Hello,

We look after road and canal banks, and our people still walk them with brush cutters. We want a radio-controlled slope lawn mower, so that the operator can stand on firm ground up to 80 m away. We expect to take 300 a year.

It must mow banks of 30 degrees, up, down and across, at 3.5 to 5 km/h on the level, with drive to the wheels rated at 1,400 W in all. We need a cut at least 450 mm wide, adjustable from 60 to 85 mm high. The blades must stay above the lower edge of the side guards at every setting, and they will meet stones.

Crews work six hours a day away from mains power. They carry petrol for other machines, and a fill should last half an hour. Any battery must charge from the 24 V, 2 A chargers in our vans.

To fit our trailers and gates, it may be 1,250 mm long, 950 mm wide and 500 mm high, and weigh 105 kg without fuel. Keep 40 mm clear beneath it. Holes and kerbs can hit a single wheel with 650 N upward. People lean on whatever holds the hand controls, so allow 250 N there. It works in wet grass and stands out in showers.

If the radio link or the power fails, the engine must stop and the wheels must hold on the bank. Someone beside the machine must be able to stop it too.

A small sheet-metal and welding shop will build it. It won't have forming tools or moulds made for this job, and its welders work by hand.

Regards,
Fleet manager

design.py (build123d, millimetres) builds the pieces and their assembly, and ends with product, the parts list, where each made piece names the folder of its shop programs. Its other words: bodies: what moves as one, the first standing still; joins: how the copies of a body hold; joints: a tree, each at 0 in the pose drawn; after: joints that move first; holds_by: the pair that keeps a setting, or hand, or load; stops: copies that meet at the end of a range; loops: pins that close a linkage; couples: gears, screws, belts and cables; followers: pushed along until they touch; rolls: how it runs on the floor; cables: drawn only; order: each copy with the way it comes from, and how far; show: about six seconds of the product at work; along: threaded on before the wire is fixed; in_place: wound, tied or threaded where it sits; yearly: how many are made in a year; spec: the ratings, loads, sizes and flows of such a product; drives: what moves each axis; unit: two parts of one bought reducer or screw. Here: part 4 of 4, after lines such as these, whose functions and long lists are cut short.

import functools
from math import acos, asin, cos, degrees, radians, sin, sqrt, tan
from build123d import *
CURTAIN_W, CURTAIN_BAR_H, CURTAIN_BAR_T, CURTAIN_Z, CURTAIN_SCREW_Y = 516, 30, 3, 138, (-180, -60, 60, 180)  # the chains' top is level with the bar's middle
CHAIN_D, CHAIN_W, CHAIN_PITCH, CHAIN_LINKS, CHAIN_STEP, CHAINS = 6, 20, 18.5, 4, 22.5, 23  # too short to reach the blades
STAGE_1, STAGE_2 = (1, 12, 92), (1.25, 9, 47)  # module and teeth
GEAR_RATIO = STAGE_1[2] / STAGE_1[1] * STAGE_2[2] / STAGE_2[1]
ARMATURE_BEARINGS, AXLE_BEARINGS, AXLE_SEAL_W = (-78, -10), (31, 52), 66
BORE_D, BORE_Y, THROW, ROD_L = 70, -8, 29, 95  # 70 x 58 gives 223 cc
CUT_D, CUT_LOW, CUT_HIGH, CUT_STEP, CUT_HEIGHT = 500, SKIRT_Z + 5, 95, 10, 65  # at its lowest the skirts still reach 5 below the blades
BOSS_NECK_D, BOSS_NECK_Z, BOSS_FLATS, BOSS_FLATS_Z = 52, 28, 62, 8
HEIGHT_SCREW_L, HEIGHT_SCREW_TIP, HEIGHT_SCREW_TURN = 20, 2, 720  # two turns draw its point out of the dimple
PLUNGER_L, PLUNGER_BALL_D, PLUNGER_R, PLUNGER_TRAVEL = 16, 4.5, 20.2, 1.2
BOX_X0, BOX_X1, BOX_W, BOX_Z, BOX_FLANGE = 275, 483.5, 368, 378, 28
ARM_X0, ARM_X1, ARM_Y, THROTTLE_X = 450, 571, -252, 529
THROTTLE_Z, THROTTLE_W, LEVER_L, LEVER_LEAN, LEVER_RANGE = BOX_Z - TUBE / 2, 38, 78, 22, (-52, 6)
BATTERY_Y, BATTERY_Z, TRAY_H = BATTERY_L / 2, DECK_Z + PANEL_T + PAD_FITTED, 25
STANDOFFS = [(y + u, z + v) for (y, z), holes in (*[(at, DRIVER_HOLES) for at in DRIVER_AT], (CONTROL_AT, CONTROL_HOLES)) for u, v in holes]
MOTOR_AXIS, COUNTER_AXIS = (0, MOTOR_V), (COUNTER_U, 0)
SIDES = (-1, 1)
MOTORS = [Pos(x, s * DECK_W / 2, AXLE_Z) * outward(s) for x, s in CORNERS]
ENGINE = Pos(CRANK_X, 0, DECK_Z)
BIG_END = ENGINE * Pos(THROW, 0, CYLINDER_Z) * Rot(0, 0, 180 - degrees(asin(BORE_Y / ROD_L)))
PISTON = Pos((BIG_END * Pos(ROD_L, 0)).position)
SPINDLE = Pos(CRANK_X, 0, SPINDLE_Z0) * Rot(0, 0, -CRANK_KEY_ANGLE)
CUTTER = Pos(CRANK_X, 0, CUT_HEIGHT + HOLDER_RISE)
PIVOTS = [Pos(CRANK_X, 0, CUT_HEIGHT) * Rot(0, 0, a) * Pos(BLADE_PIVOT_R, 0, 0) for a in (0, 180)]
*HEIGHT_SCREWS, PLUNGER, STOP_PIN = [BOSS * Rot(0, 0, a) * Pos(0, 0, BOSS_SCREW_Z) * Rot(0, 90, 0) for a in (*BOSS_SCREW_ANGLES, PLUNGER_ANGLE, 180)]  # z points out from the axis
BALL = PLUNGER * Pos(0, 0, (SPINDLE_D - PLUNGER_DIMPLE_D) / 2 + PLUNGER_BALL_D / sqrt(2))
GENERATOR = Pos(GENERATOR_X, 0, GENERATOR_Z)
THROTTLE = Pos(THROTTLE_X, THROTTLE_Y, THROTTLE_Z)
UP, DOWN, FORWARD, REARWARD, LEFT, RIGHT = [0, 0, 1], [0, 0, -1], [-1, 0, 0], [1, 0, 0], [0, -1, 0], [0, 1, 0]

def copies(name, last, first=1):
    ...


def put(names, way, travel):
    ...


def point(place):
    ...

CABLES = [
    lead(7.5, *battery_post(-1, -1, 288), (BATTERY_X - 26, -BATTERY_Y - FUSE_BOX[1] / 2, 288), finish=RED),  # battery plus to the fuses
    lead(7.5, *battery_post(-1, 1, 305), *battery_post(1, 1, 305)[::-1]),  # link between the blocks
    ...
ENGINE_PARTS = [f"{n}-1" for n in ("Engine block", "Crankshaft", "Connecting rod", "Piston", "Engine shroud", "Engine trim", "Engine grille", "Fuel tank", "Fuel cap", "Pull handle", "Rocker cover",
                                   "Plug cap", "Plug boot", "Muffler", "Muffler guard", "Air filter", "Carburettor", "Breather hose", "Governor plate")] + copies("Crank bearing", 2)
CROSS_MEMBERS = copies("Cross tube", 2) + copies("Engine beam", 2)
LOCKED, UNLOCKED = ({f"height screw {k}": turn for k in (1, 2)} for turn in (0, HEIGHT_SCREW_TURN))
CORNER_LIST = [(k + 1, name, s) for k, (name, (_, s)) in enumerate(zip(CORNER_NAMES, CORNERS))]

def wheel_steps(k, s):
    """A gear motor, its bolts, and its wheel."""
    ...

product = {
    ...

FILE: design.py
    "joins": [
        # MIG welds; those of the motor plates run all round
        *[[name, "Deck-1", "weld"] for name in (*copies("Side skirt", 2), *copies("Motor plate", 4), *CROSS_MEMBERS, *copies("Engine bearer", 2), "Engine doubler-1", *copies("Engine pad", 2),
                                                *copies("Side rail", 2), *copies("Lamp housing", 2), "Battery tray-1", "Rear box-1", "Box sill-1")],
        *[[f"Motor plate-{k}", f"Side skirt-{1 + (s > 0)}", "weld"] for k, _, s in CORNER_LIST],
        *[[f"Motor gusset-{k}", name, "weld"] for k, _, _ in CORNER_LIST for name in (f"Motor plate-{k}", "Deck-1")],
        *[[tube, skirt, "weld"] for tube in (*CROSS_MEMBERS, "Foot bar-1") for skirt in copies("Side skirt", 2)],
        *[[name, "Curtain bar-1", "weld"] for name in copies("Curtain chain", CHAINS)],
        *[[f"Engine bearer-{k}", name, "weld"] for k in (1, 2) for name in (*copies("Engine beam", 2), "Engine doubler-1", f"Engine pad-{k}")],
        *[[name, "Rear box-1", "weld"] for name in copies("Box sill", 2)], ["Box sill-2", "Top plate-1", "weld"],
        ["Top plate-1", "Rear box-1", "weld"], ["Throttle arm-1", "Top plate-1", "weld"], ["Cutter boss-1", "Blade holder-1", "weld"],
        *[[f"Wheel hub-{k}", f"Rim-{k}", "weld"] for k in range(1, 5)],
        *[[f"{n}-{k}", f"Rim-{k}", "snap"] for n in ("Tyre", "Tyre valve") for k in range(1, 5)],  # the beads are levered over the rim and air seats them
        *[[name, "Rear box-1", "press"] for name in (*copies("Box nut", 4), *copies("Plate stud", 4))],
        *[[name, "Electrics plate-1", "press"] for name in (*copies("Standoff", len(STANDOFFS)), *copies("Unit stud", 4))],
        *[[name, "Deck-1", "press"] for name in (*copies("Tension bolt", 2), *copies("Cover bolt", 4))],
        *[[name, "Battery strap-1", "press"] for name in copies("Fuse stud", 2)],
        ["Stop pin-1", "Cutter boss-1", "press"],
        *[[f"Panel seal-{k}", f"Box sill-{k}", "glue"] for k in (1, 2)],
        *[[f"Strap nut-{k}", f"Battery strap-{(k + 1) // 2}", "press"] for k in range(1, 5)],
        *[[f"Rail grommet-{k}", f"Side rail-{(k + 1) // 2}", "press"] for k in range(1, 5)],
        *[[f"Gap pad-{k}", f"Heat spreader-{k}", "glue"] for k in (1, 2)],
        *[[name, "Battery tray-1", "glue"] for name in copies("Battery pad", 6)],
        ["Receiver-1", "Electrics plate-1", "glue"],  # foam tape
        ["Battery meter-1", "Switch panel-1", "snap"],
        *[[name, "Rear box-1", "snap"] for name in copies("Grommet", 2)],
        ["Transmitter-1", "Middle cover-1", "rests"], ["Transmitter-1", "Top plate-1", "rests"],
    ],

    "joints": [
        *[{"name": f"{name} {part}", "type": "hinge", "on": "chassis", "moves": f"{name} {part}", "at": point(MOTORS[k - 1] * Pos(*axis, w)), "axis": LEFT}
          for part, axis, w in (("wheel", (0, 0), AXLE_SEAL_W - 13), ("countershaft", COUNTER_AXIS, 20), ("armature", MOTOR_AXIS, -36)) for k, name, _ in CORNER_LIST],
        {"name": "crankshaft", "type": "hinge", "on": "chassis", "moves": "crankshaft", "at": point(ENGINE), "axis": DOWN},
        {"name": "big end", "type": "hinge", "on": "crankshaft", "moves": "connecting rod", "at": point(BIG_END), "axis": UP},
        {"name": "piston", "type": "slide", "on": "chassis", "moves": "piston", "at": point(PISTON), "axis": FORWARD, "range": [0, 2 * THROW]},
        {"name": "generator", "type": "hinge", "on": "chassis", "moves": "generator rotor", "at": point(GENERATOR), "axis": DOWN},
        {"name": "cutting height", "type": "slide", "on": "crankshaft", "moves": "cutter", "at": point(CUTTER), "axis": UP, "range": [CUT_LOW - CUT_HEIGHT, CUT_HIGH - CUT_HEIGHT],
         "holds_by": ["Plunger ball-1", "Cutter spindle-1"], "after": UNLOCKED},
        *[{"name": f"height screw {k}", "type": "screw", "on": "cutter", "moves": f"height screw {k}", "at": point(at * Pos(0, 0, BOSS_FLATS / 2)), "axis": list(Plane(at).z_dir), "pitch": 1.25, "range": [0, HEIGHT_SCREW_TURN]}
          for k, at in enumerate(HEIGHT_SCREWS, 1)],
        {"name": "plunger ball", "type": "slide", "on": "cutter", "moves": "plunger ball", "at": point(BALL), "axis": list(Plane(PLUNGER).z_dir), "range": [0, PLUNGER_TRAVEL]},
        # The blades are flung out as they turn, and fold back on a stone
        *[{"name": f"blade {k}", "type": "hinge", "on": "cutter", "moves": f"blade {k}", "at": point(at), "axis": UP, "holds_by": "load"} for k, at in enumerate(PIVOTS, 1)],
        {"name": "throttle", "type": "hinge", "on": "chassis", "moves": "throttle lever", "at": point(THROTTLE), "axis": RIGHT, "range": list(LEVER_RANGE), "holds_by": ["Throttle lever-1", "Throttle body-1"]},
    ],
    "loops": [{"between": ["connecting rod", "piston"], "at": point(PISTON), "axis": UP}],
    "stops": [
        {"joint": "cutting height", "at": CUT_LOW - CUT_HEIGHT, "between": ["Stop pin-1", "Cutter spindle-1"]},
        {"joint": "cutting height", "at": CUT_HIGH - CUT_HEIGHT, "between": ["Cutter boss-1", "Engine pulley-1"]},
        *[{"joint": "throttle", "at": end, "between": ["Throttle lever-1", "Throttle body-1"]} for end in LEVER_RANGE],
    ],
    "followers": [{"joint": "plunger ball", "between": ["Plunger ball-1", "Cutter spindle-1"], "toward": -1}],
    "couples": [
        *[{"follows": f"{name} countershaft", "drive": f"{name} wheel", "ratio": -STAGE_2[2] / STAGE_2[1], "between": [f"Countershaft-{k}", f"Axle-{k}"], "unit": True} for k, name, _ in CORNER_LIST],
        *[{"follows": f"{name} armature", "drive": f"{name} countershaft", "ratio": -STAGE_1[2] / STAGE_1[1], "between": [f"Armature-{k}", f"Countershaft-{k}"], "unit": True} for k, name, _ in CORNER_LIST],
        {"follows": "generator", "drive": "crankshaft", "between": ["Generator pulley-1", "Engine pulley-1"], "belt": "Belt-1"},
    ],
    "drives": [
        # 350 W at 3000 rpm is 1.11 N m; 85% of it passes the gearing, and the drivers allow twice the rated current
        *[{"joint": f"{name} wheel", "by": [f"Motor can-{k}", f"Armature-{k}"], "rated": round(1.11 * GEAR_RATIO * 0.85), "peak": round(2 * 1.11 * GEAR_RATIO * 0.85), "speed": round(3000 * 6 / GEAR_RATIO), "brake": True} for k, name, _ in CORNER_LIST],
        {"joint": "crankshaft", "by": ["Engine block-1", "Crankshaft-1"], "rated": 13.8, "peak": 14, "speed": 3600 * 6, "brake": False},
    ],
    "rolls": {"along": FORWARD, "wheels": [[f"{name} wheel", f"Tyre-{k}"] for k, name, _ in CORNER_LIST]},
    "cables": CABLES,
    "order": [
        {"put": ["Deck-1"]},
        put([*copies("Tension bolt", 2), *copies("Cover bolt", 4)], DOWN, 30),
        put(copies("Side skirt", 2), DOWN, 30), put(copies("Motor plate", 4), DOWN, 110), put(copies("Motor gusset", 4), DOWN, 110), put(CROSS_MEMBERS, DOWN, 110), put(copies("Engine bearer", 2), DOWN, 110),
        put(["Engine doubler-1", *copies("Engine pad", 2)], DOWN, 110), put("Foot bar-1", FORWARD, 30),
        put([*copies("Side rail", 2), *copies("Lamp housing", 2), "Battery tray-1"], UP, 40),
        {"group": "box", "steps": [{"put": ["Rear box-1"]}, put(copies("Box nut", 4), FORWARD, 20), put(copies("Plate stud", 4), FORWARD, 20), put(copies("Box sill", 2), FORWARD, 20)]},
        put("@box", UP, 140), put("Top plate-1", UP, 30), put("Throttle arm-1", DOWN, 30),
        put("Rear flap-1", REARWARD, 10), put("Flap bar-1", REARWARD, 10), put(copies("Flap screw", 5), REARWARD, 25),
        *[step for k in (1, 2) for step in (
            {"group": f"lamp {k}", "steps": [{"put": [f"Lamp bracket-{k}"]}, put([f"Lamp-{k}", f"Lamp lens-{k}"], FORWARD, 20), put(copies("Lamp screw", 2 * k, 2 * k - 1), REARWARD, 15)]},
            put(f"@lamp {k}", FORWARD, 20))],
        put(copies("Lamp bolt", 4), FORWARD, 20), put(copies("Lamp nut", 4), REARWARD, 80),
        *[step for k, _, s in CORNER_LIST for step in wheel_steps(k, s)],
        {"group": "curtain", "steps": [{"put": ["Curtain bar-1"]}, put(copies("Curtain chain", CHAINS), REARWARD, 20)]},
        put("@curtain", DOWN, 110), {"put": copies("Curtain screw", len(CURTAIN_SCREW_Y)), "path": [[35, 0, 0], [0, 0, -110]]},  # up behind the chains, then forward
        *[{"put": [f"Rail grommet-{k}"], "path": [[way, 0, 0], [0, 0, 90], [0, 150 * s, 0]]} for k, (s, way) in enumerate(((s, way) for s in SIDES for way in (-16, 10)), 1)],
        *[{"put": [f"Grommet-{k}"], "path": [[0, -12 * s, 0], [0, 0, 45], [0, -60 * s, 0], [150, 0, 0]]} for k, s in enumerate(SIDES, 1)],
        *[step for k, s in enumerate(SIDES, 1) for size in ("Large", "Small") for step in (
            {"put": [f"{size} gland-{k}"], "path": [[0, 12 * s, 0], [-90, 0, 0], [0, 0, 120]]}, {"put": [f"{size} gland nut-{k}"], "path": [[0, -40 * s, 0], [0, 0, 30], [220, 0, 0]]})],
        put(["Large gland-3", "Small gland-3", "Small gland-4", "Aerial-1"], FORWARD, 15),
        {"put": ["Large gland nut-3", "Small gland nut-3", "Small gland nut-4"], "path": [[15, 0, 0], [0, 0, 30], [220, 0, 0]]}, put("Aerial nut-1", REARWARD, 15),
        put(ENGINE_PARTS, UP, 320), put(copies("Engine bolt", 3), DOWN, 35),
        {"group": "generator", "steps": [{"put": ["Generator-1", "Generator rotor-1", *copies("Generator bearing", 2)]}, put("Generator plate-1", DOWN, 40), put(copies("Generator screw", 4), DOWN, 35),
                                         put("Generator key-1", REARWARD, 12), put("Generator pulley-1", DOWN, 40), put("Pulley screw-1", RIGHT, 12)]},
        put("@generator", UP, 330), put(copies("Tension washer", 2), UP, 25), put(copies("Tension nut", 2), UP, 25),
        put("Crank key-1", REARWARD, 12), put("Engine pulley-1", DOWN, 85), {"put": ["Belt-1"], "in_place": "wound"},  # the endless belt is rolled on before the generator is swung tight
        put("Belt guard-1", DOWN, 110), put(copies("Guard bolt", 6), DOWN, 30), put(copies("Guard washer", 6), UP, 25), put(copies("Guard nut", 6), UP, 25),
        {"group": "electrics", "steps": [
            {"put": ["Electrics plate-1"]}, put([*copies("Standoff", len(STANDOFFS)), *copies("Unit stud", 4)], FORWARD, 20), put(copies("Heat spreader", 2), REARWARD, 15), put(copies("Gap pad", 2), REARWARD, 15),
            put([*copies("Driver board", 2), "Control board-1"], REARWARD, 15), put(copies("Board screw", len(STANDOFFS)), REARWARD, 15),
            put(["Regulator-1", "Contactor-1", "Receiver-1"], REARWARD, 20), put(copies("Unit nut", 4), REARWARD, 15)]},
        put("@electrics", REARWARD, 230), put(copies("Plate nut", 4), REARWARD, 15),
        put(copies("Battery pad", 4), UP, 20), put("Battery pad-5", RIGHT, 20), put("Battery pad-6", LEFT, 20),
        *[step for k, s in enumerate(SIDES, 1) for step in (
            {"group": f"battery {k}", "steps": [{"put": [f"Battery strap-{k}"]}, put(copies("Strap nut", 2 * k, 2 * k - 1), UP, 15), *[put(copies("Fuse stud", 2), DOWN, 15)] * (s < 0), put(f"Battery-{k}", DOWN, 110)]},
            {"put": [f"@battery {k}"], "path": [[0, 0, TRAY_H], [190, 0, 0]]})],
        put(copies("Strap bolt", 4), DOWN, 20), {"put": ["Fuse holder-1"], "path": [[0, 0, 15], [150, 0, 0]]}, {"put": copies("Fuse nut", 2), "path": [[0, 0, 40], [150, 0, 0]]},
        put(copies("Panel seal", 2), REARWARD, 15),
        {"group": "panel", "steps": [
            {"put": ["Switch panel-1"]}, *[put([f"Push button-{k}", f"Button bezel-{k}", f"Green button cap-{k}"], REARWARD, 40) for k in (1, 2, 3)], put(["Push button-4", "Button bezel-4", "Red button cap-1"], REARWARD, 40),
            put(["Charging socket-1", "Battery meter-1"], REARWARD, 30), put(copies("Button nut", 5), FORWARD, 40)]},
        put("@panel", REARWARD, 50), put(copies("Panel washer", 4), REARWARD, 15), put(copies("Panel bolt", 4), REARWARD, 20),
        {"group": "cover", "steps": [{"put": ["Middle cover-1"]}, put(["Stop button-1", "Stop knob-1"], UP, 40), put("Button nut-6", DOWN, 40)]},
        {"put": ["@cover"], "path": [[0, 0, 300]]}, put(copies("Cover washer", 4), UP, 25), put(copies("Cover nut", 4), UP, 25),
        put(["Throttle body-1", "Throttle lever-1"], REARWARD, 120), put("Throttle spacer-1", REARWARD, 60), put("Throttle bolt-1", RIGHT, 75), put("Throttle washer-1", LEFT, 20), put("Throttle nut-1", LEFT, 20),
        {"group": "spindle", "steps": [{"put": ["Cutter spindle-1"]}, put("Spindle key-1", Plane(SPINDLE).x_dir, 12)]},
        {"group": "cutter", "steps": [
            {"put": ["Blade holder-1"]}, put("Cutter boss-1", UP, 15), put("Stop pin-1", Plane(STOP_PIN).z_dir, 20),
            put(copies("Thrust washer", 2), DOWN, 15), put(copies("Blade", 2), DOWN, 15), put(copies("Blade bush", 2), DOWN, 15), put(copies("Blade bolt", 2), DOWN, 35), put(copies("Blade nut", 2), UP, 25),
            put("@spindle", DOWN, 80), put(["Plunger body-1", "Plunger ball-1"], Plane(PLUNGER).z_dir, 20),
            *[put(f"{name}-{k}", Plane(at).z_dir, 20) for k, at in enumerate(HEIGHT_SCREWS, 1) for name in ("Height screw", "Height nut")]]},
        put("@cutter", DOWN, 70), put("Stop washer-1", DOWN, 25), put("Centre bolt-1", DOWN, 50),
        put(["Transmitter-1", "Transmitter keys-1"], UP, 60),
    ],
    "show": [
        {"move": UNLOCKED, "seconds": 0.3},
        {"move": {"cutting height": CUT_HIGH - CUT_HEIGHT}, "seconds": 0.6},
        {"move": LOCKED, "seconds": 0.3},
        {"move": {"throttle": -40}, "seconds": 0.5},
        {"light": True, "seconds": 0.3},
        {"move": {"crankshaft": 1080, "roll": 900}, "seconds": 2.3, "steady": True},
        {"move": {"crankshaft": 1800, "roll": 0}, "seconds": 1.8, "steady": True},
        {"move": {"throttle": 0}, "seconds": 0.5},
    ],
    # Watts are those of the four motors. Loads: peak wheel and engine torque, each blade's pull at 3600 rpm, a 3 g bump, and a hand leaning
    "spec": {"size": [1100, 820, 435], "grams": 95000, "volts": 24, "watts": 1400, "loads": [
        {"joint": "front left wheel", "newton_metres": 76}, {"joint": "crankshaft", "newton_metres": 14},
        {"on": "Blade-1", "newtons": 3600, "way": REARWARD}, {"on": "Blade-2", "newtons": 3600, "way": FORWARD}, {"on": "Tyre-1", "newtons": 650, "way": UP},
        {"on": "Throttle arm-1", "newtons": 250, "way": DOWN, "at": [ARM_X1, ARM_Y, BOX_Z]}]},
}
